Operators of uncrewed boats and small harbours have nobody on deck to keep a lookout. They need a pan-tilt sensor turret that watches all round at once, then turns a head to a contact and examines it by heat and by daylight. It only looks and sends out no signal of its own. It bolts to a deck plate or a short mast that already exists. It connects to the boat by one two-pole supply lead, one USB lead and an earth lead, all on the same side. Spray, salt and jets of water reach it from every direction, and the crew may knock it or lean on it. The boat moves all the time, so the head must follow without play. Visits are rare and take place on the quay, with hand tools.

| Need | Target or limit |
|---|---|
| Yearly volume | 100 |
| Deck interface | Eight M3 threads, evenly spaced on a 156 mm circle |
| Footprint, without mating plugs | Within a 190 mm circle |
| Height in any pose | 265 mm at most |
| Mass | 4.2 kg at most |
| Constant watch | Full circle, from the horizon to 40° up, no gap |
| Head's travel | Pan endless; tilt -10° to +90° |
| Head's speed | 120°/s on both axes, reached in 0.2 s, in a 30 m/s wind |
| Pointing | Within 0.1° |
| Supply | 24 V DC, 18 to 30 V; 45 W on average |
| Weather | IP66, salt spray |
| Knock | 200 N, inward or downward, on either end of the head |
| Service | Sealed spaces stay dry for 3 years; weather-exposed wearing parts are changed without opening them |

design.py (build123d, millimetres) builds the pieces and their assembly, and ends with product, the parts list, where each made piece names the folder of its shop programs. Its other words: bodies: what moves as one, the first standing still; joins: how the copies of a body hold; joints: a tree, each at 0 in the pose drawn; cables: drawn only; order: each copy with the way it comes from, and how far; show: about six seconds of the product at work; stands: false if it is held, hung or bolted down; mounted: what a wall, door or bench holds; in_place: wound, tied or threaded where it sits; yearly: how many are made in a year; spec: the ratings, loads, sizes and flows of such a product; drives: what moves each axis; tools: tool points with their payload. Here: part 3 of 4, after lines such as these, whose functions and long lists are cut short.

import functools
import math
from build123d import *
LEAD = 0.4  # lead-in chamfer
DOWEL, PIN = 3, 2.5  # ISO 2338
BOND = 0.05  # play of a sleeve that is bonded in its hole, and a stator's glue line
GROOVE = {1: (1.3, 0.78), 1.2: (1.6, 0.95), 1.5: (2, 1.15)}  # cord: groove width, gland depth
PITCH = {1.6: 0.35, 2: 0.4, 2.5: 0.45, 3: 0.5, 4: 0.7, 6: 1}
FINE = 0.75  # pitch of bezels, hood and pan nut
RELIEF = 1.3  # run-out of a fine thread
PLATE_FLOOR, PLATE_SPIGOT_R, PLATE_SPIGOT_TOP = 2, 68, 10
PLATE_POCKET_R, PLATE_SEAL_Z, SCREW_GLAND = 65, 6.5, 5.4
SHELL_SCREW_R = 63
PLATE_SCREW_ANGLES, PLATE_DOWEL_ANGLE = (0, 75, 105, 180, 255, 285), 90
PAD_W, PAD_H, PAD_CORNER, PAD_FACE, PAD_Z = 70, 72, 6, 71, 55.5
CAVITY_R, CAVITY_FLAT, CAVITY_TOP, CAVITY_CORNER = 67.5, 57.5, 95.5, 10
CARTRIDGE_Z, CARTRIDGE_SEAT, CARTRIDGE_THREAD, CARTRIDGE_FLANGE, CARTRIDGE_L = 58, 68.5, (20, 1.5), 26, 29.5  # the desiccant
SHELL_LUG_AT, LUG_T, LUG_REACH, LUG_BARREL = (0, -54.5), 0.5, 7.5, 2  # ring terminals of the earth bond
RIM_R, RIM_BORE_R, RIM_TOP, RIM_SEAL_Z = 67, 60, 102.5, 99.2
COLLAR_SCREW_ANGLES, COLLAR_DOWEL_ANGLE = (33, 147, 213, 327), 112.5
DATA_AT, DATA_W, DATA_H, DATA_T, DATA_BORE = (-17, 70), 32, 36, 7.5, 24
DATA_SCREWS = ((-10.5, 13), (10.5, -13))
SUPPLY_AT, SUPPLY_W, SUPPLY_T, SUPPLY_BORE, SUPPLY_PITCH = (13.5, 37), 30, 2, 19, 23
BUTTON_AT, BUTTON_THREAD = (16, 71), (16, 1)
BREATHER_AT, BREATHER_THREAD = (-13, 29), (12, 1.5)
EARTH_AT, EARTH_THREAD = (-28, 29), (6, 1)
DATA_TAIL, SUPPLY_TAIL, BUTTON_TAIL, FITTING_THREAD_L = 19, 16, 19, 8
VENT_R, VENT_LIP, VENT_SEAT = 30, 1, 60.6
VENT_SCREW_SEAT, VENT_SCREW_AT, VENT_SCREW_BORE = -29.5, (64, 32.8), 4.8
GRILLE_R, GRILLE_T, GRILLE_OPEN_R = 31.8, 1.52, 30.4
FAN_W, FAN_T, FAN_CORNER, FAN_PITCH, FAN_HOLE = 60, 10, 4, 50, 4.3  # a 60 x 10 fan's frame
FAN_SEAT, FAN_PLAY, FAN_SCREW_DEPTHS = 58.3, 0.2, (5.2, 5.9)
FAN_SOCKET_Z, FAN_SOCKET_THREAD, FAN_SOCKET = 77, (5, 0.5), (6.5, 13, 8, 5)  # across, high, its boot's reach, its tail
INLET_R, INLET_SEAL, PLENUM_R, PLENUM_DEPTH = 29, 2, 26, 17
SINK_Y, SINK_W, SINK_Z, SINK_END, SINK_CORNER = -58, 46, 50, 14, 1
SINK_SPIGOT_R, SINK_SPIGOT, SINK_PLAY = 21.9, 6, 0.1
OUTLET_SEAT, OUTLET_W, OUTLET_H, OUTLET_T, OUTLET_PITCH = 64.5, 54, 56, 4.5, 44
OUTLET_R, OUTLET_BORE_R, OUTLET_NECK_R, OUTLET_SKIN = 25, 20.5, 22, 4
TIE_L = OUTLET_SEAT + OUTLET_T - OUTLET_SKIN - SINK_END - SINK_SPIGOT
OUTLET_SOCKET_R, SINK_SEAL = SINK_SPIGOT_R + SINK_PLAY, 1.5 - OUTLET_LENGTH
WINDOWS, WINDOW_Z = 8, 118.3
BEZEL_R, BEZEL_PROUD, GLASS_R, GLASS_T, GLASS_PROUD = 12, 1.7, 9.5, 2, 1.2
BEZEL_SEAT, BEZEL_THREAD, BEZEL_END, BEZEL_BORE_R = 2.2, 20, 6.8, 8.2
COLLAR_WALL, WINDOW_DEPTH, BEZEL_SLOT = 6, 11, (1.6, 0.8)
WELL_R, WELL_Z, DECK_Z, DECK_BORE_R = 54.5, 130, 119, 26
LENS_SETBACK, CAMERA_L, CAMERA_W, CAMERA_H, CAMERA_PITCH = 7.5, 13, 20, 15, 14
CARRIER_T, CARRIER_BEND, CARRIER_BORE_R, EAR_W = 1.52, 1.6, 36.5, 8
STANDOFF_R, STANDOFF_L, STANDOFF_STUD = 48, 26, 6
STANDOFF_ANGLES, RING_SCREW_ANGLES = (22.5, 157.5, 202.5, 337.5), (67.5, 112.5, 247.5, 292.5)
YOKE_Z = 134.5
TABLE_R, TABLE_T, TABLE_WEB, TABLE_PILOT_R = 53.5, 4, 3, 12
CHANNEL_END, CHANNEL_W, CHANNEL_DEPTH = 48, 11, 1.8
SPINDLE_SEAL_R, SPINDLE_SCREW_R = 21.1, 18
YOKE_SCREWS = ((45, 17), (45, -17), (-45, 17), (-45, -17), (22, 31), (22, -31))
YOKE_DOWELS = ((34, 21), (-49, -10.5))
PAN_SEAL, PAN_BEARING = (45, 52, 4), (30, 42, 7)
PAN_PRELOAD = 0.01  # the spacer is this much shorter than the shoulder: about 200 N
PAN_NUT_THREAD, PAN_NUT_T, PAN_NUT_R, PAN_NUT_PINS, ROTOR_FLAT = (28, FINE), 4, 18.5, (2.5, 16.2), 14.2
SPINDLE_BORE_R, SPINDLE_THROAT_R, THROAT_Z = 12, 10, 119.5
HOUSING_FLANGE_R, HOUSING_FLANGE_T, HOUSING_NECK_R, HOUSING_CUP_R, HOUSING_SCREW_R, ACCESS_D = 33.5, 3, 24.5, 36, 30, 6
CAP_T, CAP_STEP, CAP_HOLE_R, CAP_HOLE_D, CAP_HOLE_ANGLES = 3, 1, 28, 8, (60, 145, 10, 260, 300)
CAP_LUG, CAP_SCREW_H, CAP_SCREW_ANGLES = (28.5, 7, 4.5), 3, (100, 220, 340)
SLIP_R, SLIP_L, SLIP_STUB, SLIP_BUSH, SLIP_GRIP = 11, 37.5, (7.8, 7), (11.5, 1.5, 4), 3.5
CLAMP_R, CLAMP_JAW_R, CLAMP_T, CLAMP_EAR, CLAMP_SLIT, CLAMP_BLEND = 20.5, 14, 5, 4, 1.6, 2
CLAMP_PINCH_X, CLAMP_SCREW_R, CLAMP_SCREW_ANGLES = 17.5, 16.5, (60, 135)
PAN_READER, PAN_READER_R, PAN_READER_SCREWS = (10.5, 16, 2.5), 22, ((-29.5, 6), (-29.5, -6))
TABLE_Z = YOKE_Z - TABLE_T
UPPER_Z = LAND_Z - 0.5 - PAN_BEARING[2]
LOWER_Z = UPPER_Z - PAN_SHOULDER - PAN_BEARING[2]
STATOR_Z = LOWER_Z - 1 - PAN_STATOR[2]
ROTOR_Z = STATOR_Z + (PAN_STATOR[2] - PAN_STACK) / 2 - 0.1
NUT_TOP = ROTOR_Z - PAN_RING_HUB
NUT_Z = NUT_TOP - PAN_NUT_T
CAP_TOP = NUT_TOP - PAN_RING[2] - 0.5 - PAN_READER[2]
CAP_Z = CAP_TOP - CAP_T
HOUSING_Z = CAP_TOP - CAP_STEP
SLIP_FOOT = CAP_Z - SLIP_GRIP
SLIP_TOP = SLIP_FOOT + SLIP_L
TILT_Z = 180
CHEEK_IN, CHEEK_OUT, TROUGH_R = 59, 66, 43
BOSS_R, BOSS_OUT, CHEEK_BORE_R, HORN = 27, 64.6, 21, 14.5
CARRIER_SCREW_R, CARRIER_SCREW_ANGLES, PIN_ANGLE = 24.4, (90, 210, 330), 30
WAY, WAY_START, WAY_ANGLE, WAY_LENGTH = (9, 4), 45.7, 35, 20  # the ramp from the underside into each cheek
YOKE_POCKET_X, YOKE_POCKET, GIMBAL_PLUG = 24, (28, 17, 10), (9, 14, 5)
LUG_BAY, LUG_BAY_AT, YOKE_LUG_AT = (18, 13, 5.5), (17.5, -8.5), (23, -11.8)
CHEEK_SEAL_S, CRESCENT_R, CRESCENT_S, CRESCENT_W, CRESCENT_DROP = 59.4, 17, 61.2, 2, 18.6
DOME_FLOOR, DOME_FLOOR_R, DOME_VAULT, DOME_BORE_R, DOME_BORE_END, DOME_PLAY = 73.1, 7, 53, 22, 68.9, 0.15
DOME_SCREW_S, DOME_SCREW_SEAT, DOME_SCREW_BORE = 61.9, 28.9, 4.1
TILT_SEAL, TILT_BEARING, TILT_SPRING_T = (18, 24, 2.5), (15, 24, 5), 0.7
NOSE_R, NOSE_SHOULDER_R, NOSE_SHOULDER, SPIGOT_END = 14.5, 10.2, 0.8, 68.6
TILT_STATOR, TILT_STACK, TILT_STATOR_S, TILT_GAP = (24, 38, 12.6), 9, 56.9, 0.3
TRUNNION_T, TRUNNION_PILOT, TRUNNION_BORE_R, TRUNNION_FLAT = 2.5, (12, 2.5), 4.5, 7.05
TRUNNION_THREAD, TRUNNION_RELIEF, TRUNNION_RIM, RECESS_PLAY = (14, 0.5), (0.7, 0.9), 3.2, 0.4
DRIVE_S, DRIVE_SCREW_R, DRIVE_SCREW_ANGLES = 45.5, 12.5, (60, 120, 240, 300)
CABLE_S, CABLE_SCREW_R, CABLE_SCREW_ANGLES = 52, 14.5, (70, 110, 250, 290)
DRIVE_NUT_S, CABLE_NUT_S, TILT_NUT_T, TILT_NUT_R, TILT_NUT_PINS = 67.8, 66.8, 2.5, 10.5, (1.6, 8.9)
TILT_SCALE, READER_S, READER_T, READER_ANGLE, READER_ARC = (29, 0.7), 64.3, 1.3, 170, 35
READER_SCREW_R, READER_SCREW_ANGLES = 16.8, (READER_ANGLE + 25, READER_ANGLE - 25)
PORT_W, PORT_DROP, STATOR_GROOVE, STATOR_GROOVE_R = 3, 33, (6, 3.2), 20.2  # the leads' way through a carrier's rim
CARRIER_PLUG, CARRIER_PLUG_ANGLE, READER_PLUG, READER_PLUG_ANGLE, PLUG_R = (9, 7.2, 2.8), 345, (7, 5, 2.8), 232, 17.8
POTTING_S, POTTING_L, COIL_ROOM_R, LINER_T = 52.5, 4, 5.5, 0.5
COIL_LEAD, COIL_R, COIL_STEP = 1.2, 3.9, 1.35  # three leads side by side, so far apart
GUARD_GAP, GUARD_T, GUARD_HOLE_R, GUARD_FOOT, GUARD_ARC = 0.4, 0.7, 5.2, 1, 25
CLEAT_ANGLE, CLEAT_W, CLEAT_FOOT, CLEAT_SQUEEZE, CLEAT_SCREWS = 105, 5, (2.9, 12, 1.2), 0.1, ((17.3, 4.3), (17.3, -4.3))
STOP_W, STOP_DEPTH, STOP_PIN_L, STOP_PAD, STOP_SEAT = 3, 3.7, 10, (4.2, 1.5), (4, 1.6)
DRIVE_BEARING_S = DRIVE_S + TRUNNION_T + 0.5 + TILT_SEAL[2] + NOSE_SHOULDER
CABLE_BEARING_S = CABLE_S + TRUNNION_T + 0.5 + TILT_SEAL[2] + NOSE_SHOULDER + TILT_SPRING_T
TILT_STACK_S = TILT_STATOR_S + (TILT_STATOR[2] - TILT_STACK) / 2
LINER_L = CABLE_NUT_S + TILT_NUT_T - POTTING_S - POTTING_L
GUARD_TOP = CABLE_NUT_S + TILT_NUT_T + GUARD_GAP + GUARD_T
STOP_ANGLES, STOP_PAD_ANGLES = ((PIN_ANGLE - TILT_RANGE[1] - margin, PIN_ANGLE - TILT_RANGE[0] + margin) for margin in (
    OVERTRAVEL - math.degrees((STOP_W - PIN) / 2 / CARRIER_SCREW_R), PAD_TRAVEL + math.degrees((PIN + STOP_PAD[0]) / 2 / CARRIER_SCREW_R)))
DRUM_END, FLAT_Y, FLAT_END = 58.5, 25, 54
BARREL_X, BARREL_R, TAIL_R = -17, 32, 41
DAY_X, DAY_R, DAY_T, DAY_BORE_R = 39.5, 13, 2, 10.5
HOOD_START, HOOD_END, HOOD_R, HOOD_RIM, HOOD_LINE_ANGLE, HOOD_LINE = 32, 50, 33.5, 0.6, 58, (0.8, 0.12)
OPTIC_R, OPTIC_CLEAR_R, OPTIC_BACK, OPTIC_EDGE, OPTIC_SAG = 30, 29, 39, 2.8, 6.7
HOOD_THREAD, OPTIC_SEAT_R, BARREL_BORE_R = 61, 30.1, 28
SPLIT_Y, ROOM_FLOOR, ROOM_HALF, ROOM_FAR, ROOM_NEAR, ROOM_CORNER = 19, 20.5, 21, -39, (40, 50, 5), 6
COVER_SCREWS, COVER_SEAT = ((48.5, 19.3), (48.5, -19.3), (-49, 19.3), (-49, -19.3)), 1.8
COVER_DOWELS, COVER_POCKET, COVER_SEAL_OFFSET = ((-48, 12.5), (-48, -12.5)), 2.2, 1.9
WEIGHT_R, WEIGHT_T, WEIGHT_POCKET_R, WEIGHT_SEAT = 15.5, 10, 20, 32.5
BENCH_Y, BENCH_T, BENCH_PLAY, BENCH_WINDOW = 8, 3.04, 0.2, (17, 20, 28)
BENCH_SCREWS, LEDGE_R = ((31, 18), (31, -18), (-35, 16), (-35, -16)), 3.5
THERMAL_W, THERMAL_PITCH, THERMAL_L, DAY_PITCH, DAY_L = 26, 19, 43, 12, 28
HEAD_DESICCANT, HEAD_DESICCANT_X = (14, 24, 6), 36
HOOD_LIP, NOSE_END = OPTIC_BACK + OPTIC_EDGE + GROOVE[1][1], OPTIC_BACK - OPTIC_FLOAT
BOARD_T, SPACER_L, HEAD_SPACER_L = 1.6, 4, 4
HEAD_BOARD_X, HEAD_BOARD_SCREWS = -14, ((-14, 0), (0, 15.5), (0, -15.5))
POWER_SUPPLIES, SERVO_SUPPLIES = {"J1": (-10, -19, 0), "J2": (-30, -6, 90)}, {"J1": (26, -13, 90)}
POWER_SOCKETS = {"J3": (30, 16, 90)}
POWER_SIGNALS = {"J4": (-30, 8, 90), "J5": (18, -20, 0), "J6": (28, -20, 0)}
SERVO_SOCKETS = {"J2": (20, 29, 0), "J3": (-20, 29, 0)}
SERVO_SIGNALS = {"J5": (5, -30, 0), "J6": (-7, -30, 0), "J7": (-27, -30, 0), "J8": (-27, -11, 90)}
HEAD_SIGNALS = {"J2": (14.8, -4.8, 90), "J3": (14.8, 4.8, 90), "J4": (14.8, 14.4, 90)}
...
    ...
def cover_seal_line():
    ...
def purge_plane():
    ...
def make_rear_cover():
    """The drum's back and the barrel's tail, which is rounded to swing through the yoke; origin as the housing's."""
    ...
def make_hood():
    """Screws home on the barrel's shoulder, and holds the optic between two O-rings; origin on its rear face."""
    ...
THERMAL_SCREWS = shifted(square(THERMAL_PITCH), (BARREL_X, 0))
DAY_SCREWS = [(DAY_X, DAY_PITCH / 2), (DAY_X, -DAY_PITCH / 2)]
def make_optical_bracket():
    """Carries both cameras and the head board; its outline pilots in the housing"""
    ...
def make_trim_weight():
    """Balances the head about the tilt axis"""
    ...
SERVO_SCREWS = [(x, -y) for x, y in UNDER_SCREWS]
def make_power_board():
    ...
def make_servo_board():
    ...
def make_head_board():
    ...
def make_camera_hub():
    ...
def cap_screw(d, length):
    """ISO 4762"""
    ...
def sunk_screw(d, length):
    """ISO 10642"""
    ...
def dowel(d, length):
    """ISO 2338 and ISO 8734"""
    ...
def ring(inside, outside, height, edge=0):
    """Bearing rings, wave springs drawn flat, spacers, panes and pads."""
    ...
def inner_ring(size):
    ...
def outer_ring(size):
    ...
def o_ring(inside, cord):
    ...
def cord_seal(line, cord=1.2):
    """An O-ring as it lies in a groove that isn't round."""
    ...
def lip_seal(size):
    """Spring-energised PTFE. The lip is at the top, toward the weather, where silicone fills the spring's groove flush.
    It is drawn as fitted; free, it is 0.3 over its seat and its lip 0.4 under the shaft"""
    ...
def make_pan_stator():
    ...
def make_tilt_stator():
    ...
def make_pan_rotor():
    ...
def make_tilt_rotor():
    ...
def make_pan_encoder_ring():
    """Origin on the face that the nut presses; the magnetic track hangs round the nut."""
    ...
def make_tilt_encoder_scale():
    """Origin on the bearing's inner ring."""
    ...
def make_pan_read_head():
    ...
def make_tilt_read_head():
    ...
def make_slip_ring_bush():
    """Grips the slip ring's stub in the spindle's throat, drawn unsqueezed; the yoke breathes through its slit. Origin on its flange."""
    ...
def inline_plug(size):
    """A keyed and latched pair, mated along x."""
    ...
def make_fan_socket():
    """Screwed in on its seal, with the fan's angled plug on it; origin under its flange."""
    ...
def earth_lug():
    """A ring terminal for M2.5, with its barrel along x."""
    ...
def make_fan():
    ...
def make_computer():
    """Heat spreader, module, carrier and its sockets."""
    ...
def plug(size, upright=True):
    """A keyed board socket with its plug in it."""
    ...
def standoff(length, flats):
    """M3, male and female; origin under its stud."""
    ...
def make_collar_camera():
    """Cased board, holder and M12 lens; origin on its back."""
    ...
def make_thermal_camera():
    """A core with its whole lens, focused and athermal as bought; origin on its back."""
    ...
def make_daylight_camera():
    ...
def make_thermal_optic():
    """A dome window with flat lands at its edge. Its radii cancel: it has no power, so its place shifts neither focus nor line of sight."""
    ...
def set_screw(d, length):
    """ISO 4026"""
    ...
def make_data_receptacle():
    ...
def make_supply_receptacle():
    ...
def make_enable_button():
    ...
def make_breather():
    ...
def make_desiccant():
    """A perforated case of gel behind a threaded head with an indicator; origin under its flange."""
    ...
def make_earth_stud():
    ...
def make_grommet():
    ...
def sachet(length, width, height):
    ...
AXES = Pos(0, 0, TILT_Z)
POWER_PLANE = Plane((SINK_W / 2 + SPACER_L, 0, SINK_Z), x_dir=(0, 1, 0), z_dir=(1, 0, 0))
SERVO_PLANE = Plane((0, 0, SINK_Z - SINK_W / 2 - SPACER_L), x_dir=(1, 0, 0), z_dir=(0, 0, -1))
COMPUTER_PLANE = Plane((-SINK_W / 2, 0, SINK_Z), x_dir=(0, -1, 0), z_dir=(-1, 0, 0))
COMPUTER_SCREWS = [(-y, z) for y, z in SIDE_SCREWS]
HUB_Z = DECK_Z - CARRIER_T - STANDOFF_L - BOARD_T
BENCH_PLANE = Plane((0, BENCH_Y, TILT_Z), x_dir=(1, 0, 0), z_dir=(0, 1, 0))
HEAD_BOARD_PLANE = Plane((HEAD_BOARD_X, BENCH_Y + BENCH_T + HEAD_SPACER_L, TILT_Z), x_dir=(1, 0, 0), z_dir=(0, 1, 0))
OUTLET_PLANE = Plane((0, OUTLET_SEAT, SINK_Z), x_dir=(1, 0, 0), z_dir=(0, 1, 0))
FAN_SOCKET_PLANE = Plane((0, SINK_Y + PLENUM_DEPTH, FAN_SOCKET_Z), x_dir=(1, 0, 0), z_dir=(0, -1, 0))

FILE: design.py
SHELL_LUGS = [Plane((*SHELL_LUG_AT, PLATE_SPIGOT_TOP - k * LUG_T), x_dir=(hand, 0, 0), z_dir=(0, 0, -1)) for k, hand in enumerate((-1, 1))]
YOKE_LUG = Plane((*YOKE_LUG_AT, YOKE_Z + LUG_BAY[2]), x_dir=(-1, 0, 0), z_dir=(0, 0, -1))
HEAD_LUG = Plane(BENCH_PLANE.from_local_coords((*BENCH_SCREWS[0], BENCH_T)), x_dir=(0, 0, 1), z_dir=(0, 1, 0))
WINDOW_ANGLES = around(WINDOWS)
CAMERA_SCREWS = [(CAMERA_PITCH / 2, 0), (-CAMERA_PITCH / 2, 0)]
GROMMETS = polar(CAP_HOLE_R, CAP_HOLE_ANGLES[:2])
POCKET_TOP = YOKE_Z + YOKE_POCKET[2]


def near(s):
    return cheek_plane(1, s, TILT_Z)


def far(s):
    return cheek_plane(-1, s, TILT_Z)


def gallery_plug(size, angle):
    """A plug stands on edge in the encoder carrier's gallery."""
    return near(CRESCENT_S + size[1] / 2) * Rot(0, 0, angle) * Plane.YZ.offset(PLUG_R - size[2] / 2).location


def ahead(t, x=BARREL_X):
    """On an optical axis, so far in front of the tilt axis."""
    return Plane((x, -t, TILT_Z), x_dir=(1, 0, 0), z_dir=(0, -1, 0))


def above(z, points=((0, 0),)):
    return [Pos(x, y, z) for x, y in points]


def below(z, points=((0, 0),)):
    return [plane.location for plane in level(z, -1)(points)]


def sockets(plane, table):
    return [plane.offset(BOARD_T) * Pos(x, y) * Rot(0, 0, turn) for x, y, turn in table.values()]


def gland_middle(cord):
    """How far an O-ring's middle lies from the start of a radial groove, and from the floor of a face groove."""
    return GROOVE[cord][0] / 2, GROOVE[cord][1] / 2


def radial_o_ring(bore_r, cord):
    """The stock size that is stretched a little onto the groove's floor."""
    return math.floor(2 * (bore_r - GROOVE[cord][1])), cord


SPIGOT_SEALS = {"Plate O-ring": (PLATE_SPIGOT_R, 1.5), "Collar O-ring": (RIM_R, 1.5), "Inlet O-ring": (INLET_R, 1.5),
                "Outlet O-ring": (OUTLET_R, 1.5), "Dome O-ring": (DOME_BORE_R, 1)}  # bore's radius, cord
O_RINGS = {**{name: radial_o_ring(*seat) for name, seat in SPIGOT_SEALS.items()}, "Sink O-ring": (43.5, 1.5),
           "Cheek O-ring": (2 * CHEEK_BORE_R - 0.5, 1), "Desiccant O-ring": (CARTRIDGE_THREAD[0], 1),
           "Screw O-ring": (3, 1), "Data O-ring": (DATA_BORE, 1), "Supply O-ring": (SUPPLY_BORE, 1),
           "Button O-ring": (BUTTON_THREAD[0], 1), "Bezel O-ring": (BEZEL_THREAD + 0.5, 1),
           "Spindle O-ring": (2 * SPINDLE_SEAL_R - 1.2, 1.2), "Trunnion O-ring": (TRUNNION_PILOT[0] + 0.5, 1),
           "Optic O-ring": (2 * OPTIC_CLEAR_R, 1)}
SCREWS = {"Plate screw": (sunk_screw, 3, 16), "Collar screw": (cap_screw, 3, 12), "Tie screw": (sunk_screw, 3, 8),
          "Outlet screw": (sunk_screw, 2.5, 8), "Data screw": (cap_screw, 2.5, 8), "Supply screw": (sunk_screw, 2.5, 6),
          "Board screw": (cap_screw, 2.5, 10), "Computer screw": (cap_screw, 2.5, 16), "Housing screw": (cap_screw, 3, 8),
          "Hub screw": (cap_screw, 3, 6), "Camera screw": (cap_screw, 2, 5), "Cap screw": (sunk_screw, 2, 6),
          "Pan reader screw": (cap_screw, 2, 5), "Spindle screw": (sunk_screw, 2.5, 8),
          "Yoke screw": (sunk_screw, 3, 8), "Carrier screw": (sunk_screw, 2, 6), "Dome screw": (cap_screw, 2, 5),
          "Trunnion screw": (sunk_screw, 2.5, 6), "Tilt reader screw": (cap_screw, 1.6, 4), "Cover screw": (cap_screw, 2.5, 6),
          "Bracket screw": (cap_screw, 2.5, 8), "Optics screw": (cap_screw, 2, 6), "Head board screw": (cap_screw, 2, 8),
          "Weight screw": (cap_screw, 3, 10), "Fan screw": (sunk_screw, 2.5, 16), "Vent screw": (cap_screw, 2.5, 16),
          "Slip ring screw": (cap_screw, 2.5, 10), "Clamp screw": (sunk_screw, 2.5, 8), "Guard screw": (cap_screw, 1.6, 5),
          "Earth screw": (cap_screw, 2.5, 5)}
PURGE_SCREW = (4, 5)


def screws(name, places):
    kind, d, length = SCREWS[name]
    return [place * kind(d, length) for place in places]


def seals(name, places):
    """An O-ring on a spigot lies stretched, midway between its groove's floor and the bore."""
    inside, cord = O_RINGS[name]
    if name in SPIGOT_SEALS:
        inside = 2 * SPIGOT_SEALS[name][0] - GROOVE[cord][1] - cord
    return [place * o_ring(inside, cord) for place in places]


def each(piece, places):
    return [place * piece for place in places]


if __name__ == "__main__":
    assembly = Compound(children=[
        Location() * make_base_shell(),  # Base shell-1
        Location() * make_base_plate(),  # Base plate-1
        *seals("Plate O-ring", above(PLATE_SEAL_Z + gland_middle(1.5)[0])),  # Plate O-ring
        *seals("Screw O-ring", above(PLATE_SPIGOT_TOP - gland_middle(1)[1], polar(SHELL_SCREW_R, PLATE_SCREW_ANGLES))),  # Screw O-ring
        *screws("Plate screw", below(0, polar(SHELL_SCREW_R, PLATE_SCREW_ANGLES))),  # Plate screw
        *each(dowel(DOWEL, 8), above(PLATE_SPIGOT_TOP - 5, polar(SHELL_SCREW_R, [PLATE_DOWEL_ANGLE]))),  # Dowel
        *each(dowel(DOWEL, 8), above(RIM_TOP - 5, polar(SHELL_SCREW_R, [COLLAR_DOWEL_ANGLE]))),  # Dowel
        CARTRIDGE * make_desiccant(),  # Desiccant-1
        *seals("Desiccant O-ring", [CARTRIDGE.offset(-gland_middle(1)[1])]),  # Desiccant O-ring
        *each(earth_lug(), SHELL_LUGS),  # Earth lug
        *screws("Earth screw", [SHELL_LUGS[-1].offset(LUG_T)]),  # Earth screw
        VENT.offset(VENT_SEAT) * make_vent_cover(),  # Vent cover-1
        *screws("Vent screw", vent_screw_planes(VENT_SCREW_SEAT)),  # Vent screw
        VENT.offset(FAN_SEAT + FAN_T) * make_grille(),  # Grille-1
        VENT.offset(FAN_SEAT) * make_fan(),  # Fan-1
        *screws("Fan screw", on(VENT.offset(FAN_SEAT + FAN_T + GRILLE_T), square(FAN_PITCH))),  # Fan screw
        FAN_SOCKET_PLANE * make_fan_socket(),  # Fan socket-1
        *seals("Inlet O-ring", [VENT.offset(-SINK_Y - INLET_SEAL - gland_middle(1.5)[0])]),  # Inlet O-ring
        Pos(0, SINK_Y, SINK_Z) * make_heat_sink(),  # Heat sink-1
        *seals("Sink O-ring", [OUTLET_PLANE.offset(SINK_SEAL + gland_middle(1.5)[0])]),  # Sink O-ring
        facing_front(SINK_END + SINK_SPIGOT, [(0, SINK_Z)])[0] * standoff(TIE_L, 5.5),  # Duct tie-1
        *screws("Tie screw", [OUTLET_PLANE.offset(OUTLET_T)]),  # Tie screw
        OUTLET_PLANE * make_outlet_cover(),  # Outlet cover-1
        *seals("Outlet O-ring", [OUTLET_PLANE.offset(CAVITY_FLAT - OUTLET_SEAT + 2 + gland_middle(1.5)[0])]),  # Outlet O-ring
        *screws("Outlet screw", on(OUTLET_PLANE.offset(OUTLET_T), square(OUTLET_PITCH))),  # Outlet screw
        COMPUTER_PLANE * make_computer(),  # Image computer-1
        *screws("Computer screw", on(COMPUTER_PLANE.offset(COMPUTER_STACK), COMPUTER_SCREWS)),  # Computer screw
        POWER_PLANE * make_power_board(),  # Power board-1
        SERVO_PLANE * make_servo_board(),  # Servo board-1
        *each(ring(2.7, 5, SPACER_L), on(POWER_PLANE.offset(-SPACER_L), SIDE_SCREWS)),  # Board spacer
        *each(ring(2.7, 5, SPACER_L), on(SERVO_PLANE.offset(-SPACER_L), SERVO_SCREWS)),  # Board spacer
        *screws("Board screw", on(POWER_PLANE.offset(BOARD_T), SIDE_SCREWS)),  # Board screw
        *screws("Board screw", on(SERVO_PLANE.offset(BOARD_T), SERVO_SCREWS)),  # Board screw
        *each(plug(INLET_PLUG), sockets(POWER_PLANE, POWER_SUPPLIES) + sockets(SERVO_PLANE, SERVO_SUPPLIES)),  # Inlet socket

        *each(plug(POWER_PLUG), sockets(POWER_PLANE, POWER_SOCKETS) + sockets(SERVO_PLANE, SERVO_SOCKETS)),  # Power socket
        *each(plug(SIGNAL_PLUG), sockets(POWER_PLANE, POWER_SIGNALS) + sockets(SERVO_PLANE, SERVO_SIGNALS)),  # Signal socket
        *each(plug(BUTTON_PLUG), sockets(SERVO_PLANE, SERVO_BUTTON)),  # Button socket
        *seals("Data O-ring", on(PANEL.offset(-gland_middle(1)[1]), [DATA_AT])),  # Data O-ring
        *seals("Supply O-ring", on(PANEL.offset(-gland_middle(1)[1]), [SUPPLY_AT])),  # Supply O-ring
        *seals("Button O-ring", on(PANEL.offset(-gland_middle(1)[1]), [BUTTON_AT])),  # Button O-ring
        PANEL * Pos(*DATA_AT) * make_data_receptacle(),  # Data receptacle-1
        *screws("Data screw", on(PANEL.offset(4), shifted(DATA_SCREWS, DATA_AT))),  # Data screw
        PANEL * Pos(*SUPPLY_AT) * make_supply_receptacle(),  # Supply receptacle-1
        *screws("Supply screw", on(PANEL.offset(SUPPLY_T), shifted(square(SUPPLY_PITCH), SUPPLY_AT))),  # Supply screw
        PANEL * Pos(*BUTTON_AT) * make_enable_button(),  # Enable button-1
        PANEL * Pos(*BREATHER_AT) * make_breather(),  # Breather-1
        PANEL * Pos(*EARTH_AT) * make_earth_stud(),  # Earth stud-1

        Pos(0, 0, RIM_TOP) * make_collar(),  # Collar-1
        *seals("Collar O-ring", above(RIM_SEAL_Z + gland_middle(1.5)[0])),  # Collar O-ring
        *screws("Collar screw", below(CAVITY_TOP, polar(SHELL_SCREW_R, COLLAR_SCREW_ANGLES))),  # Collar screw
        *each(make_bezel(), [window_plane(a) for a in WINDOW_ANGLES]),  # Bezel
        *each(ring(0, 2 * GLASS_R, GLASS_T), [window_plane(a, GLASS_T - GLASS_PROUD) for a in WINDOW_ANGLES]),  # Collar window
        *seals("Bezel O-ring", [window_plane(a, BEZEL_SEAT + gland_middle(1)[1]) for a in WINDOW_ANGLES]),  # Bezel O-ring
        Pos(0, 0, DECK_Z) * make_camera_carrier(),  # Camera carrier-1
        *each(make_collar_camera(), [window_plane(a, LENS_SETBACK + CAMERA_L) for a in WINDOW_ANGLES]),  # Collar camera
        *screws("Camera screw", [p * Rot(180, 0, 0) for a in WINDOW_ANGLES
                                 for p in on(window_plane(a, LENS_SETBACK + CAMERA_L + CARRIER_T), CAMERA_SCREWS)]),  # Camera screw
        *each(standoff(STANDOFF_L, 5), above(DECK_Z - CARRIER_T, polar(STANDOFF_R, STANDOFF_ANGLES))),  # Standoff
        Pos(0, 0, HUB_Z) * make_camera_hub(),  # Camera hub-1
        *each(plug(SIGNAL_PLUG), [Rot(0, 0, a) * Pos(HUB_SOCKET_R, 0, HUB_Z + BOARD_T) * Rot(0, 0, 90) for a in WINDOW_ANGLES]),  # Signal socket
        *each(plug(SIGNAL_PLUG), [Rot(0, 0, a) * Pos(HUB_SOCKET_R, 0, HUB_Z) * Rot(180, 0, 90) for a in HUB_UNDER_ANGLES]),  # Signal socket
        *screws("Hub screw", below(HUB_Z, polar(STANDOFF_R, STANDOFF_ANGLES))),  # Hub screw
        *screws("Hub screw", below(DECK_Z - CARRIER_T, polar(STANDOFF_R, RING_SCREW_ANGLES))),  # Hub screw

        Pos(0, 0, HOUSING_Z) * make_pan_housing(),  # Pan housing-1
        *screws("Housing screw", below(DECK_Z - HOUSING_FLANGE_T, polar(HOUSING_SCREW_R, around(6)))),  # Housing screw
        Pos(0, HOUSING_SCREW_R, DECK_Z - HOUSING_FLANGE_T) * dowel(PIN, 6),  # Small dowel-1
        Pos(0, 0, WELL_Z - PAN_SEAL[2]) * lip_seal(PAN_SEAL),  # Pan seal-1
        *each(outer_ring(PAN_BEARING), above(UPPER_Z) + above(LOWER_Z)),  # Pan bearing outer
        *each(inner_ring(PAN_BEARING), above(UPPER_Z) + above(LOWER_Z + PAN_PRELOAD)),  # Pan bearing inner
        Pos(0, 0, LOWER_Z + PAN_PRELOAD + PAN_BEARING[2]) * make_bearing_spacer(),  # Bearing spacer-1
        Pos(0, 0, STATOR_Z) * make_pan_stator(),  # Pan stator-1
        Pos(0, 0, ROTOR_Z) * make_pan_rotor(),  # Pan rotor-1
        Pos(0, 0, NUT_TOP) * make_pan_encoder_ring(),  # Pan encoder ring-1
        below(NUT_TOP)[0] * make_pan_nut(),  # Pan nut-1
        Pos(0, 0, CAP_Z) * make_slip_ring_plate(),  # Slip ring plate-1
        *screws("Cap screw", cap_screw_planes(HOUSING_Z + CAP_SCREW_H)),  # Cap screw
        *each(make_grommet(), above(CAP_Z, GROMMETS)),  # Grommet
        Pos(0, 0, CAP_TOP) * make_pan_read_head(),  # Pan read head-1
        *screws("Pan reader screw", above(CAP_TOP + PAN_READER[2], PAN_READER_SCREWS)),  # Pan reader screw
        Pos(0, 0, SLIP_FOOT) * ring(0, 2 * SLIP_R, SLIP_L),  # Slip ring-1
        Pos(0, 0, SLIP_TOP) * ring(0, *SLIP_STUB),  # Slip ring rotor-1
        Pos(0, 0, THROAT_Z) * make_slip_ring_bush(),  # Slip ring bush-1
        Pos(0, 0, CAP_Z) * make_slip_ring_clamp(),  # Slip ring clamp-1
        *screws("Clamp screw", below(CAP_Z - CLAMP_T, polar(CLAMP_SCREW_R, CLAMP_SCREW_ANGLES))),  # Clamp screw
        *screws("Slip ring screw", [Pos(0, 0, CAP_Z) * pinch_plane().location]),  # Slip ring screw
        Pos(0, 0, TABLE_Z) * make_spindle(),  # Spindle-1
        *seals("Spindle O-ring", above(TABLE_Z + gland_middle(1.2)[1])),  # Spindle O-ring
        Pos(0, 0, YOKE_Z) * make_turntable(),  # Turntable-1
        *screws("Spindle screw", above(YOKE_Z, polar(SPINDLE_SCREW_R, around(6, 30)))),  # Spindle screw
        Pos(0, 0, YOKE_Z - gland_middle(1.2)[1]) * cord_seal(table_seal_line()),  # Yoke seal-1
        *each(dowel(DOWEL, 8), above(YOKE_Z - TABLE_WEB, YOKE_DOWELS)),  # Dowel
        *screws("Yoke screw", below(YOKE_Z - TABLE_WEB, YOKE_SCREWS)),  # Yoke screw

        Pos(0, 0, YOKE_Z) * make_yoke(),  # Yoke-1
        Pos(YOKE_POCKET_X, 0, POCKET_TOP - GIMBAL_PLUG[2]) * inline_plug(GIMBAL_PLUG),  # Gimbal plug-1
        *each(earth_lug(), [YOKE_LUG]),  # Earth lug
        *screws("Earth screw", [YOKE_LUG.offset(LUG_T)]),  # Earth screw
        *seals("Cheek O-ring", [cheek(CHEEK_SEAL_S + gland_middle(1)[0]) for cheek in (near, far)]),  # Cheek O-ring
        *each(cord_seal(flange_seal_line(), 1), [cheek(BOSS_OUT - gland_middle(1)[1]) for cheek in (near, far)]),  # Flange O-ring
        near(CHEEK_OUT) * make_encoder_carrier(),  # Encoder carrier-1
        far(CHEEK_OUT) * make_motor_carrier(),  # Motor carrier-1
        *screws("Carrier screw", [p for cheek in (near, far)
                                  for p in on(cheek(CHEEK_OUT), polar(CARRIER_SCREW_R, CARRIER_SCREW_ANGLES))]),  # Carrier screw
        *each(dowel(PIN, 6), on(near(CHEEK_OUT - 6.2), polar(CARRIER_SCREW_R, [PIN_ANGLE]))),  # Small dowel
        *each(dowel(PIN, STOP_PIN_L), on(far(DRUM_END - STOP_DEPTH + LEAD), polar(CARRIER_SCREW_R, [PIN_ANGLE]))),  # Stop pin
        *each(lip_seal(TILT_SEAL), [near(CABLE_BEARING_S - TILT_SPRING_T - NOSE_SHOULDER) * Rot(180, 0, 0),
                                    far(DRIVE_BEARING_S - NOSE_SHOULDER) * Rot(180, 0, 0)]),  # Tilt seal
        near(CABLE_BEARING_S - TILT_SPRING_T) * ring(2 * NOSE_SHOULDER_R, TILT_BEARING[1] - 0.5, TILT_SPRING_T),  # Tilt wave spring-1
        *each(outer_ring(TILT_BEARING), [near(CABLE_BEARING_S), far(DRIVE_BEARING_S)]),  # Tilt bearing outer
        *each(inner_ring(TILT_BEARING), [near(CABLE_BEARING_S), far(DRIVE_BEARING_S)]),  # Tilt bearing inner
        far(TILT_STATOR_S) * make_tilt_stator(),  # Tilt stator-1
        far(DRIVE_BEARING_S + TILT_BEARING[2]) * make_tilt_rotor(),  # Tilt rotor-1
        *each(make_trunnion_nut(), [near(CABLE_NUT_S), far(DRIVE_NUT_S)]),  # Trunnion nut
        near(CABLE_BEARING_S + TILT_BEARING[2]) * make_tilt_encoder_scale(),  # Tilt encoder scale-1
        near(READER_S) * make_tilt_read_head(),  # Tilt read head-1
        *screws("Tilt reader screw", on(near(READER_S + READER_T), polar(READER_SCREW_R, READER_SCREW_ANGLES))),  # Tilt reader screw
        gallery_plug(CARRIER_PLUG, CARRIER_PLUG_ANGLE) * inline_plug(CARRIER_PLUG),  # Carrier plug-1
        gallery_plug(READER_PLUG, READER_PLUG_ANGLE) * inline_plug(READER_PLUG),  # Reader plug-1
        near(READER_S) * make_lead_guard(),  # Lead guard-1
        near(READER_S + GUARD_FOOT) * Rot(0, 0, CLEAT_ANGLE) * make_lead_clamp(),  # Lead clamp-1
        *screws("Guard screw", on(near(READER_S + GUARD_FOOT + CLEAT_FOOT[2]), cleat_screws())),  # Guard screw
        *seals("Dome O-ring", [cheek(CHEEK_OUT + 0.5 + gland_middle(1)[0]) for cheek in (near, far)]),  # Dome O-ring
        near(CHEEK_IN) * make_encoder_dome(),  # Encoder dome-1
        far(CHEEK_IN) * make_motor_dome(),  # Motor dome-1
        *screws("Dome screw", facing_back(DOME_SCREW_SEAT, [(DOME_SCREW_S, TILT_Z), (-DOME_SCREW_S, TILT_Z)])),  # Dome screw

        AXES * make_head_housing(),  # Head housing-1
        near(CABLE_S) * make_cable_trunnion(),  # Cable trunnion-1
        near(POTTING_S) * ring(0, 2 * COIL_ROOM_R - BOND, POTTING_L),  # Lead potting-1
        near(POTTING_S + POTTING_L) * ring(2 * (COIL_ROOM_R - LINER_T), 2 * COIL_ROOM_R - BOND, LINER_L),  # Cable liner-1
        far(DRIVE_S) * make_drive_trunnion(),  # Drive trunnion-1
        *seals("Trunnion O-ring", [near(CABLE_S - gland_middle(1)[1]), far(DRIVE_S - gland_middle(1)[1])]),  # Trunnion O-ring
        *screws("Trunnion screw", on(near(CABLE_S + TRUNNION_T), polar(CABLE_SCREW_R, CABLE_SCREW_ANGLES))),  # Trunnion screw
        *screws("Trunnion screw", on(far(DRIVE_S + TRUNNION_T), polar(DRIVE_SCREW_R, DRIVE_SCREW_ANGLES))),  # Trunnion screw
        *each(ring(0, *STOP_PAD), on(far(DRUM_END - STOP_SEAT[1]), polar(CARRIER_SCREW_R, STOP_PAD_ANGLES))),  # Stop pad
        ahead(HOOD_START) * Rot(0, 0, HOOD_LINE_ANGLE) * make_hood(),  # Hood-1
        ahead(OPTIC_BACK) * make_thermal_optic(),  # Thermal optic-1
        *seals("Optic O-ring", [ahead(OPTIC_BACK - gland_middle(1)[1]), ahead(HOOD_LIP - gland_middle(1)[1])]),  # Optic O-ring
        ahead(FLAT_Y - DAY_T, DAY_X) * ring(0, 2 * DAY_R, DAY_T),  # Daylight window-1
        BENCH_PLANE * make_optical_bracket(),  # Optical bracket-1
        *each(earth_lug(), [HEAD_LUG]),  # Earth lug
        *screws("Bracket screw", [HEAD_LUG.offset(LUG_T), *on(BENCH_PLANE.offset(BENCH_T), BENCH_SCREWS[1:])]),  # Bracket screw
        ahead(-BENCH_Y) * make_thermal_camera(),  # Thermal camera-1
        ahead(-BENCH_Y, DAY_X) * make_daylight_camera(),  # Daylight camera-1
        *screws("Optics screw", on(BENCH_PLANE.offset(BENCH_T), THERMAL_SCREWS + DAY_SCREWS)),  # Optics screw
        HEAD_BOARD_PLANE * make_head_board(),  # Head board-1
        *each(ring(2.2, 4, HEAD_SPACER_L), on(HEAD_BOARD_PLANE.offset(-HEAD_SPACER_L), HEAD_BOARD_SCREWS)),  # Head spacer
        *screws("Head board screw", on(HEAD_BOARD_PLANE.offset(BOARD_T), HEAD_BOARD_SCREWS)),  # Head board screw
        *each(plug(SIDE_PLUG, False), sockets(HEAD_BOARD_PLANE, HEAD_SIGNALS)),  # Side socket
        *each(plug(HEAD_SUPPLY_PLUG, False), sockets(HEAD_BOARD_PLANE, HEAD_SUPPLY)),  # Head supply socket
        AXES * make_rear_cover(),  # Rear cover-1
        ahead(-SPLIT_Y - gland_middle(1.2)[1], 0) * cord_seal(cover_seal_line()),  # Cover seal-1
        *each(dowel(PIN, 6), [AXES * p for p in facing_back(SPLIT_Y - 3.5, COVER_DOWELS)]),  # Small dowel
        *screws("Cover screw", [AXES * p for p in facing_back(SPLIT_Y + COVER_SEAT, COVER_SCREWS)]),  # Cover screw
        ahead(-WEIGHT_SEAT) * make_trim_weight(),  # Trim weight-1
        *screws("Weight screw", [ahead(WEIGHT_T - 4 - WEIGHT_SEAT)]),  # Weight screw
        ahead(-SPLIT_Y - COVER_POCKET, HEAD_DESICCANT_X) * sachet(*HEAD_DESICCANT),  # Head desiccant-1
        AXES * purge_plane().location * set_screw(*PURGE_SCREW),  # Purge screw-1
    ])


def copies(name, first, last=None):
    """Copies 1 to first of a piece, or first to last."""
    return [f"{name}-{k}" for k in (range(first, last + 1) if last else range(1, first + 1))]


def put(names, way=None, travel=30):
    step = {"put": [names] if isinstance(names, str) else names}
    return {**step, "from": list(way), "travel": travel} if way else step


def group(name, first, *steps):
    return {"group": name, "steps": [put(first), *steps]}


def made(folder, material="aluminium 6061-T6", finish="aluminium", **more):
    return {"folder": folder, "material": material, "finish": finish, **more}


def bought(name, finish, material, grams, **more):
    return {"bought": name, "finish": finish, "material": material, "grams": grams, **more}


def thread(male, d, pitch, start, end, at=(0, 0)):
    return {"male": male, "d": d, "pitch": pitch, "from": [*at, start], "to": [*at, end]}


def cable(d, colour, body, route, crosses=None):
    """A lead along straight runs, bent to three diameters at each corner; from the end of corner number crosses on it lies on the head."""
    points = [Vector(p) for p in route]
    ways = [(b - a).normalized() for a, b in zip(points, points[1:])]
    through = [(0, points[0], ways[0])]
    for k in range(1, len(ways)):
        reach = 3.05 * d * math.tan(math.radians(ways[k - 1].get_angle(ways[k])) / 2)
        through += [(k, points[k] - ways[k - 1] * reach, ways[k - 1]), (k + 0.5, points[k] + ways[k] * reach, ways[k])]
    through.append((len(ways), points[-1], ways[-1]))
    kept = [t for t, before in zip(through, [None, *through]) if not before or (t[1] - before[1]).dot(t[2]) > 0.2]
    return {"d": d, "finish": f"{colour} plastic",
            "through": [["head" if crosses and k > crosses else body, [round(v, 2) for v in p], [round(v, 3) for v in w]] for k, p, w in kept]}


def port(plane, at, height, clear=0):
    """The mouth of a plug, or a point so far in front of it."""
    return plane.from_local_coords((*at[:2], height + clear))


def power(ref, clear=0):
    size = SIGNAL_PLUG if ref in POWER_SIGNALS else POWER_PLUG
    return port(POWER_PLANE, {**POWER_SUPPLIES, **POWER_SOCKETS, **POWER_SIGNALS}[ref], BOARD_T + size[2], clear)


def servo(ref, clear=0):
    size = SIGNAL_PLUG if ref in SERVO_SIGNALS else BUTTON_PLUG if ref in SERVO_BUTTON else POWER_PLUG
    return port(SERVO_PLANE, {**SERVO_SUPPLIES, **SERVO_SOCKETS, **SERVO_SIGNALS, **SERVO_BUTTON}[ref], BOARD_T + size[2], clear)


def computer(name, clear=0):
    return port(COMPUTER_PLANE, COMPUTER_PORTS[name], COMPUTER_STACK + COMPUTER_PORT, clear)


def hub(k, clear=0):
    return Vector(*polar(HUB_SOCKET_R, HUB_UNDER_ANGLES)[k], HUB_Z - SIGNAL_PLUG[2] - clear)


def head_socket(ref, clear=0):
    x, y, _ = {**HEAD_SUPPLY, **HEAD_SIGNALS}[ref]
    return HEAD_BOARD_PLANE.from_local_coords((x + SIDE_PLUG[1] / 2 + clear, y, BOARD_T + 1.8))


def down_to_servo(start, x, y, ref, clear):
    """From under the pan drive, back over the heat sink, down beside the outlet and under the servo board."""
    end = servo(ref, clear)
    return [start, (*start[:2], LOOM_Z), (x, y, LOOM_Z), (x, y, end.Z), end, servo(ref)]


def service_loop(start, socket, name):
    """Down to the shell's open foot, where it is plugged by hand, and back up to a socket in the lowest row."""
    x, y, _ = start
    before = socket(name, 5.5)
    return [start, (x, y, LOOP_Z), (before.X, before.Y, LOOP_Z), before, socket(name)]


def hub_lead(k, y):
    """Round the desiccant cartridge to the computer."""
    return [hub(k), hub(k, 6), *service_loop((-56, y, CARTRIDGE_Z + 6), computer, f"hub {k}")]


def lug(plane, clear=0):
    return plane.from_local_coords((LUG_REACH + clear, 0, LUG_BARREL / 2))


def down_to_lug(plane, z):
    """Down beside the heat sink's nose, to a terminal in the shell's open foot."""
    x, foot = 38 * plane.x_dir.X, lug(plane)
    return [(x, -43, z), (x, -43, foot.Z), lug(plane, 10), foot]


def fan_lead(k):
    """Lead k of two, from a strut of the fan once round the plenum: slack enough to undo the plug with the fan drawn out."""
    y, strut = SINK_Y + PLENUM_DEPTH - FAN_SOCKET[1] + FAN_SOCKET[0] / 2 + (k - 0.5) * COIL_STEP, 10 - k * COIL_STEP
    turn = [(x, y, PAD_Z + z) for x, z in polar(PLENUM_R - 1, range(150, 391, 40))]
    return [(-strut, -FAN_SEAT, PAD_Z + strut), (-strut, y, PAD_Z + 17), *turn, (12, y, FAN_SOCKET_Z), (FAN_SOCKET[2], y, FAN_SOCKET_Z)]


def slip_ring_tail(y):
    """From the slip ring along the turntable's channel, and back into the plug in the yoke's pocket."""
    turn, entry = YOKE_POCKET_X + YOKE_POCKET[0] / 2 - 2, POCKET_TOP - 1.7
    return [(0, y, SLIP_TOP + SLIP_STUB[1]), (0, y, CHANNEL_Z), (turn, y, CHANNEL_Z), (turn, y, entry),
            (YOKE_POCKET_X + GIMBAL_PLUG[0] / 2, y, entry)]


def gimbal_plug(y, clear=0):
    return Vector(YOKE_POCKET_X - GIMBAL_PLUG[0] / 2 - clear, y, POCKET_TOP - GIMBAL_PLUG[2] / 2)


def up_the_ramp(side, y):
    """From the turntable's channel into the slot of a cheek."""
    slope = math.tan(math.radians(WAY_ANGLE))
    return [(side * (WAY_START - (YOKE_Z - CHANNEL_Z) / slope), y, CHANNEL_Z), (side * SLOT_S, y, YOKE_Z + (SLOT_S - WAY_START) * slope)]


def up_the_cheek(k, radius):
    """Lead k of four, from the gimbal plug along the channel and up the encoder cheek, through the carrier's port into its gallery."""
    turn, y = gimbal_plug(CHANNEL_LEADS[k], 7), (k - 1.5) * COIL_STEP
    return [gimbal_plug(turn.Y), turn, (turn.X, turn.Y, CHANNEL_Z), (YOKE_POCKET_X + YOKE_POCKET[0] / 2 - 2, turn.Y, CHANNEL_Z),
            *up_the_ramp(1, y), (SLOT_S, y, TILT_Z - radius)]


def beside_axis(angle, radius, s, along=0):
    """In the encoder dome, on the tangent at this angle and radius."""
    return near(s).from_local_coords(Vector(radius, along).rotate(Axis.Z, angle))


def wound(sides):
    """The corners of a way round the tilt axis, whose straight sides are tangents, each at (angle, radius, s)."""
    return [beside_axis(a, r, (s + t) / 2, (q - r * math.cos(math.radians(b - a))) / math.sin(math.radians(b - a)))
            for (a, r, s), (b, q, t) in zip(sides, sides[1:])]


def carrier_plug(k, along):
    return beside_axis(CARRIER_PLUG_ANGLE, PLUG_R, READER_S + 0.8 + (2 - k) * COIL_STEP, along)


def head_loom(k):
    """Lead k of the three for the head, as far as the carrier's plug."""
    radius, mouth = PLUG_R + (1 - k) * COIL_STEP, CARRIER_PLUG[0] / 2
    return [*up_the_cheek(3 - k, radius), beside_axis(297, radius, SLOT_S + 1 + (2 - k) * COIL_STEP / 2), carrier_plug(k, -mouth - 1.7),
            carrier_plug(k, -mouth)]


def head_coil(k):
    """From that plug over the guard and under its clamp, and in free turns down the trunnion to the potting.
    The coil opens by 7 % as the head rises to the zenith, which strains a lead's skin by 1 %."""
    top, clamped, mouth, half = GUARD_TOP + COIL_LEAD / 2, GUARD_HOLE_R + 1.1 + k * COIL_STEP, CARRIER_PLUG[0] / 2, COIL_STEP / 2
    turns = [(clamped - n * half, top) for n in range(2 * k + 3)] + [(COIL_R + 0.5, top - 0.2)]
    turns += [(COIL_R, top - 0.8 - n * half) for n in range(COIL_SIDES)]
    sides = [(CLEAT_ANGLE + 60 * n, *turn) for n, turn in enumerate(turns)]
    return [carrier_plug(k, mouth), carrier_plug(k, mouth + 2.3), *[beside_axis(*corner) for corner in CLIMBS[k]],
            beside_axis(*sides[0], -CLEAT_W), *wound(sides), beside_axis(*sides[-1])]


def reader_loom():
    return [*up_the_cheek(0, PLUG_R + 0.8), beside_axis(READER_PLUG_ANGLE, PLUG_R, SLOT_S, READER_PLUG[0] / 2 + 1),
            beside_axis(READER_PLUG_ANGLE, PLUG_R, SLOT_S, READER_PLUG[0] / 2)]


def reader_lead():
    s, end = READER_S + 0.9, READER_ANGLE + READER_ARC
    return [beside_axis(READER_PLUG_ANGLE, PLUG_R, s, -READER_PLUG[0] / 2), *wound([(READER_PLUG_ANGLE, PLUG_R, s), (end, PLUG_R, s)]),
            beside_axis(end, PLUG_R, s)]


def into_the_head(y, x, depth):
    """From the potting over the daylight camera, and back through the bracket's window."""
    over, wall = TILT_Z + 8.3, DAY_X + 8.4
    return [(POTTING_S, y, TILT_Z), (wall, y, TILT_Z), (wall, y, over), (x, y, over), (x, depth, over)]


def to_head_board(y, x, ref):
    return [*into_the_head(y, x, head_socket(ref).Y), head_socket(ref, 4), head_socket(ref)]


def tilt_stator_lead():
    """From the gimbal plug along the channel, up the motor cheek with a loop that lets the carrier be drawn, and along its groove."""
    y, turn, s, groove = 4.7, gimbal_plug(4.7, 6), TILT_STACK_S + TILT_STACK + 0.9, TILT_Z - STATOR_GROOVE_R + 0.65
    loop = [(-SLOT_S, across, YOKE_Z + up) for across, up in ((-2, 16), (12, 16), (12, 21), (-1.5, 20.5))]
    return [gimbal_plug(y), turn, (turn.X, y, CHANNEL_Z), (-15, y, CHANNEL_Z), *up_the_ramp(-1, -2), *loop,
            (-SLOT_S, -1.5, groove), (-s, -1.5, groove), (-s, 3.2, groove + 1.3), (-s, 6.5, groove + 3.3)]


def camera_lead(angle):
    """To the socket under the next camera: slack enough to plug it with the hub lowered."""
    start = window_plane(angle, LENS_SETBACK + CAMERA_L - 2.25).from_local_coords((0, -CAMERA_H / 2, 0))
    mouth, step = HUB_Z + BOARD_T + SIGNAL_PLUG[2], 360 / WINDOWS
    run, socket = (start.Z + mouth) / 2, polar(HUB_SOCKET_R, [angle + step])[0]
    return [start, (start.X, start.Y, run), (*polar(STANDOFF_R + 6, [angle + step / 2])[0], run), (*socket, run), (*socket, mouth)]


LOOM_Z, LOOP_Z, READER_LEAD_Z, CHANNEL_Z, SLOT_S = 75, 13, CAP_TOP + 1.9, YOKE_Z - CHANNEL_DEPTH / 2, CRESCENT_S + CRESCENT_W / 2
CHANNEL_LEADS, COIL_SIDES = (-3.45, -2.15, 2.15, 3.45), 21
CLIMBS = (((16, 16.8, 69.6), (32, 9.8, 71.7)), ((34, 14.6, 70.6), (50, 10.3, 71.4)),
          ((37, 16.1, 69.7), (68, 11.3, 71.3)))  # each lead's corners over the guard: angle, radius and s
HEAD_COLOURS = ("yellow", "grey", "green")
PAINT, STAINLESS, RUBBER = "#3e3e3e paint", "stainless steel 316", "rubber EPDM"
X, Y, Z, NX, NY, NZ = (1, 0, 0), (0, 1, 0), (0, 0, 1), (-1, 0, 0), (0, -1, 0), (0, 0, -1)
OUTWARD = [tuple(window_plane(a).z_dir) for a in WINDOW_ANGLES]
POWER_BOARD_SOCKETS = [*copies("Inlet socket", 2), "Power socket-1", *copies("Signal socket", 3)]
SERVO_BOARD_SOCKETS = ["Inlet socket-3", *copies("Power socket", 2, 3), *copies("Signal socket", 4, 7), "Button socket-1"]
HEAD_BOARD_SOCKETS = [*copies("Side socket", 3), "Head supply socket-1"]
PAN_MOTOR_NAME = "frameless brushless motor 68 x 14, 10 stack, 20 poles, 24 V, 9.6 ohm, 0.62 N m at 1.2 A"
TILT_MOTOR_NAME = "frameless brushless motor 38 x 12.6, 9 stack, 14 poles, 24 V, 12 ohm, 0.10 N m at 0.64 A"
PAN_BEARING_NAME = "angular contact ball bearing 71806 stainless, 25 degrees, 30 x 42 x 7"

SLIP_RING_NAME = "capsule slip ring 22 mm, 18 ways of 2 A with USB pair"
SEAL_NAME = "spring-energised rotary lip seal {} x {} x {}, polymer-filled PTFE, light spring, silicone-filled"

product = {
    "name": "Maritime pan-tilt sensor turret",
    "yearly": 100,
    "pieces": {
        "Base shell": made("base_shell", finish=PAINT),
        "Base plate": made("base_plate", finish=PAINT),
        "Grille": made("grille", STAINLESS, "#b9aea2 paint"),
        "Vent cover": made("vent_cover", finish=PAINT),
        "Heat sink": made("heat_sink"),
        "Outlet cover": made("outlet_cover", finish=PAINT),
        "Collar": made("collar", finish=PAINT, threads=[
            {"male": False, "d": BEZEL_THREAD, "pitch": FINE,
             **{end: list(window_plane(a, depth).origin - Vector(0, 0, RIM_TOP))
                for end, depth in (("from", BEZEL_SEAT), ("to", WINDOW_DEPTH - 1.5))}} for a in WINDOW_ANGLES]),
        "Bezel": made("bezel", finish="#111111 paint", threads=[thread(True, BEZEL_THREAD, FINE, -BEZEL_SEAT - RELIEF, -BEZEL_END)]),
        "Camera carrier": made("camera_carrier", "aluminium 5052-H32"),
        "Pan housing": made("pan_housing"),
        "Spindle": made("spindle", STAINLESS, "stainless steel",
                        threads=[thread(True, *PAN_NUT_THREAD, NUT_TOP + 1 - RELIEF - TABLE_Z, NUT_Z - TABLE_Z)]),
        "Bearing spacer": made("bearing_spacer", STAINLESS, "stainless steel"),
        "Pan nut": made("pan_nut", "brass C360", "brass", threads=[thread(False, *PAN_NUT_THREAD, 0, PAN_NUT_T)]),
        "Slip ring plate": made("slip_ring_plate"),
        "Slip ring clamp": made("slip_ring_clamp"),
        "Turntable": made("turntable", finish=PAINT),
        "Yoke": made("yoke", finish=PAINT),
        "Encoder carrier": made("encoder_carrier"),
        "Motor carrier": made("motor_carrier"),
        "Lead guard": made("lead_guard"),
        "Lead clamp": made("lead_clamp"),
        "Encoder dome": made("encoder_dome", finish=PAINT),
        "Motor dome": made("motor_dome", finish=PAINT),
        **{f"{side} trunnion": made(f"{side.lower()}_trunnion", STAINLESS, "stainless steel", threads=[
            thread(True, *TRUNNION_THREAD, nut - TRUNNION_RELIEF[0] + TRUNNION_RELIEF[1], nut + TILT_NUT_T)])
           for side, nut in (("Cable", CABLE_NUT_S - CABLE_S), ("Drive", DRIVE_NUT_S - DRIVE_S))},
        "Trunnion nut": made("trunnion_nut", "brass C360", "brass", threads=[thread(False, *TRUNNION_THREAD, 0, TILT_NUT_T)]),
        "Head housing": made("head_housing", finish=PAINT, threads=[
            {"male": True, "d": HOOD_THREAD, "pitch": FINE, "from": [BARREL_X, -HOOD_START - RELIEF, 0],
             "to": [BARREL_X, GROOVE[1][1] - OPTIC_BACK, 0]}]),
        "Rear cover": made("rear_cover", finish=PAINT),
        "Hood": made("hood", finish=PAINT, inside="#151515 paint",
                     threads=[thread(False, HOOD_THREAD, FINE, 0, OPTIC_BACK - 1.7 - HOOD_START)]),
        "Optical bracket": made("optical_bracket", "aluminium 5052-H32"),
        "Trim weight": made("trim_weight", "brass C360", "brass"),
        **{name: made(name.lower().replace(" ", "_"), "FR4", "green plastic")
           for name in ("Power board", "Servo board", "Camera hub", "Head board")},

        "Pan stator": bought(PAN_MOTOR_NAME, "copper", "steel", 165),
        "Pan rotor": bought(PAN_MOTOR_NAME, "steel", "steel", 65),
        "Tilt stator": bought(TILT_MOTOR_NAME, "copper", "steel", 52),
        "Tilt rotor": bought(TILT_MOTOR_NAME, "steel", "steel", 18),
        "Pan bearing outer": bought(PAN_BEARING_NAME, "steel", "stainless steel", 17),
        "Pan bearing inner": bought(PAN_BEARING_NAME, "steel", "stainless steel", 8),
        "Tilt bearing outer": {"bought": "BEARING 6802"},
        "Tilt bearing inner": {"bought": "BEARING 6802"},
        "Tilt wave spring": bought("wave spring washer for 24 bore, 1.4 free, 25 N", "steel", "stainless spring steel 301", 0.2, flexible=True),
        # At 0.1 N a mm of lip and a friction of 0.18, the pan seal drags 0.06 N m and the two tilt seals 0.018 N m together
        "Pan seal": bought(SEAL_NAME.format(*PAN_SEAL), "#d8cfb4 plastic", "PTFE", 3.5),
        "Tilt seal": bought(SEAL_NAME.format(*TILT_SEAL), "#d8cfb4 plastic", "PTFE", 0.8),
        "Pan encoder ring": bought("absolute magnetic encoder ring 52 on a hub for 30", "#2a2a30 plastic", "steel", 12),
        "Pan read head": bought("absolute encoder read head, 17 bit, two-wire RS-485, 5 V", "green plastic", "FR4", 2),
        "Tilt encoder scale": bought("absolute encoder scale disc 29 on a hub for 15", "chrome", "steel", 3.5),
        "Tilt read head": bought("absolute encoder arc read head, 17 bit, two-wire RS-485, 5 V", "green plastic", "FR4", 1),
        "Slip ring": bought(SLIP_RING_NAME, "black plastic", "PC", 22),
        "Slip ring rotor": bought(SLIP_RING_NAME, "black plastic", "PC", 0.6),
        "Slip ring bush": bought("slit rubber bush 7.4 for a 20 hole, with flange", "black rubber", RUBBER, 1.8),
        "Fan": bought("sealed fan 60 x 10, IP68, 12 V 1.5 W", "black plastic", "PBT", 27),
        "Fan socket": bought("M5 2-pole panel socket with its seal and angled plug, IP68, 1 A", "black plastic", "stainless steel", 3,
                             threads=[thread(True, *FAN_SOCKET_THREAD, 0, -FAN_SOCKET[3])]),
        "Image computer": bought("image computer module on carrier, 12 V 15 W", "green plastic", "FR4", 75),
        "Collar camera": bought("USB board camera with M12 lens, 75 degrees, 5 V 0.7 W", "black plastic", "aluminium", 5,
                                threads=[thread(False, 2, PITCH[2], 0, 4.1, at) for at in CAMERA_SCREWS]),
        "Thermal camera": bought("LWIR camera 640 x 512 with athermal 35 mm f/1.0 lens, 5 V 1.5 W", "black paint", "aluminium", 85,
                                 threads=[thread(False, 2, PITCH[2], 0, 4, at) for at in square(THERMAL_PITCH)]),
        "Daylight camera": bought("daylight camera with 25 mm lens, 5 V 1 W", "black paint", "aluminium", 16,
                                  threads=[thread(False, 2, PITCH[2], 0, 4, (0, y)) for _, y in DAY_SCREWS]),
        "Thermal optic": bought("zinc sulphide dome window 60 x 3, hard coated, passes infrared of 8 to 12 um", "#d9960a plastic", "zinc sulphide", 35),
        # The colours of the windows are coatings on the glass
        "Daylight window": bought("coated glass window 26 x 2", "#8f3a1a plastic", "glass", 2.7),
        "Collar window": bought("coated glass window 19 x 2", "#72d69a plastic", "glass", 1.4),
        "Data receptacle": bought("sealed USB panel receptacle with lead", "#c4c2be paint", "zinc", 30),
        "Supply receptacle": bought("sealed 2-pole flange receptacle 32 V 10 A with lead", "#c4c2be paint", "aluminium", 16),
        "Enable button": bought("latching push button M16, IP67, 36 V 2 A with lead", "#c4c2be paint", "stainless steel", 14,
                                threads=[thread(True, *BUTTON_THREAD, 0, -FITTING_THREAD_L)]),
        # It is shut but for the peaks of pressure, and lets in about 1 mg of water a day; its poppets aren't drawn
        "Breather": bought("two-way breather valve M12 x 1.5 with its seal, opens at 70 mbar, IP68", "#c4c2be paint", "stainless steel", 8,
                           threads=[thread(True, *BREATHER_THREAD, 0, -FITTING_THREAD_L)]),
        "Earth stud": bought("earth stud M6 with hexagon", "#c4c2be paint", "stainless steel", 3,
                             threads=[thread(True, *EARTH_THREAD, 0, -FITTING_THREAD_L)]),
        "Inlet socket": bought("JST XH 4-way socket and plug, two ways a pole, 6 A", "white plastic", "PA6", 0.9),
        "Power socket": bought("JST XH 3-way socket and plug, 3 A", "white plastic", "PA6", 0.7),
        "Signal socket": bought("Molex Pico-Clasp 4-way upright socket and plug, 2 A", "#e6dcc3 plastic", "PA6", 0.2),
        "Side socket": bought("Molex Pico-Clasp 4-way side-entry socket and plug, 2 A", "#e6dcc3 plastic", "PA6", 0.2),
        "Button socket": bought("Molex Pico-Clasp 2-way upright socket and plug, 2 A", "#e6dcc3 plastic", "PA6", 0.15),
        "Head supply socket": bought("Molex Pico-Clasp 5-way side-entry socket and plug, 2 A", "#e6dcc3 plastic", "PA6", 0.25),
        "Gimbal plug": bought("latching wire-to-wire plug pair, 16 ways in two rows, 2 A", "black plastic", "PA6", 1),
        "Carrier plug": bought("latching wire-to-wire plug pair, 10 ways in two rows, 1 A", "black plastic", "PA6", 0.3),
        "Reader plug": bought("latching wire-to-wire plug pair, 4 ways, 1 A", "black plastic", "PA6", 0.15),
        "Earth lug": bought("tinned ring terminal M2.5", "stainless steel", "copper", 0.2),
        **{name: bought(f"hexagon standoff M3 x {length:g}, male and female", finish, material, grams, threads=[
            thread(True, 3, PITCH[3], 0, STANDOFF_STUD), thread(False, 3, PITCH[3], -length, 7 - length)])
           for name, length, finish, material, grams in (("Standoff", STANDOFF_L, "aluminium", "aluminium", 1.5),
                                                         ("Duct tie", TIE_L, "stainless steel", STAINLESS, 9))},
        "Board spacer": bought("round spacer 2.7 x 5 x 4", "aluminium", "aluminium", 0.2),
        "Head spacer": bought("round spacer 2.2 x 4 x 4", "aluminium", "aluminium", 0.1),
        "Grommet": bought("cable grommet 4 for an 8 hole", "black rubber", RUBBER, 0.3),
        "Cable liner": bought("nylon sleeve 10 x 11, cut to length", "white plastic", "PA6", 0.25),
        # The cores are bared and tinned in it, so that no vapour passes along them
        "Lead potting": bought("epoxy potting compound", "black plastic", "epoxy", 0.5),
        "Stop pad": bought("rubber bumper 4.2 x 1.5, 90 Shore A", "black rubber", "rubber", 0.05),
        "Flange O-ring": bought("O-ring 43.5 x 1 EPDM", "black rubber", RUBBER, 0.13),
        "Yoke seal": bought("O-ring 72 x 1.2 EPDM", "black rubber", RUBBER, 0.3),
        "Cover seal": bought("O-ring 81 x 1.2 EPDM", "black rubber", RUBBER, 0.3),
        "Desiccant": bought("screw-in desiccant cartridge M20 x 1.5 with indicator, 5 g of silica gel", "aluminium", "aluminium", 14,
                            threads=[thread(True, *CARTRIDGE_THREAD, 0, -FITTING_THREAD_L)]),
        "Head desiccant": bought("self-adhesive molecular sieve pack 1.5 g", "white plastic", "card", 1.5),
        "Purge screw": {"bought": "ISO4026 M{}x{}".format(*PURGE_SCREW), "finish": "#b3242a paint", "material": "stainless steel"},
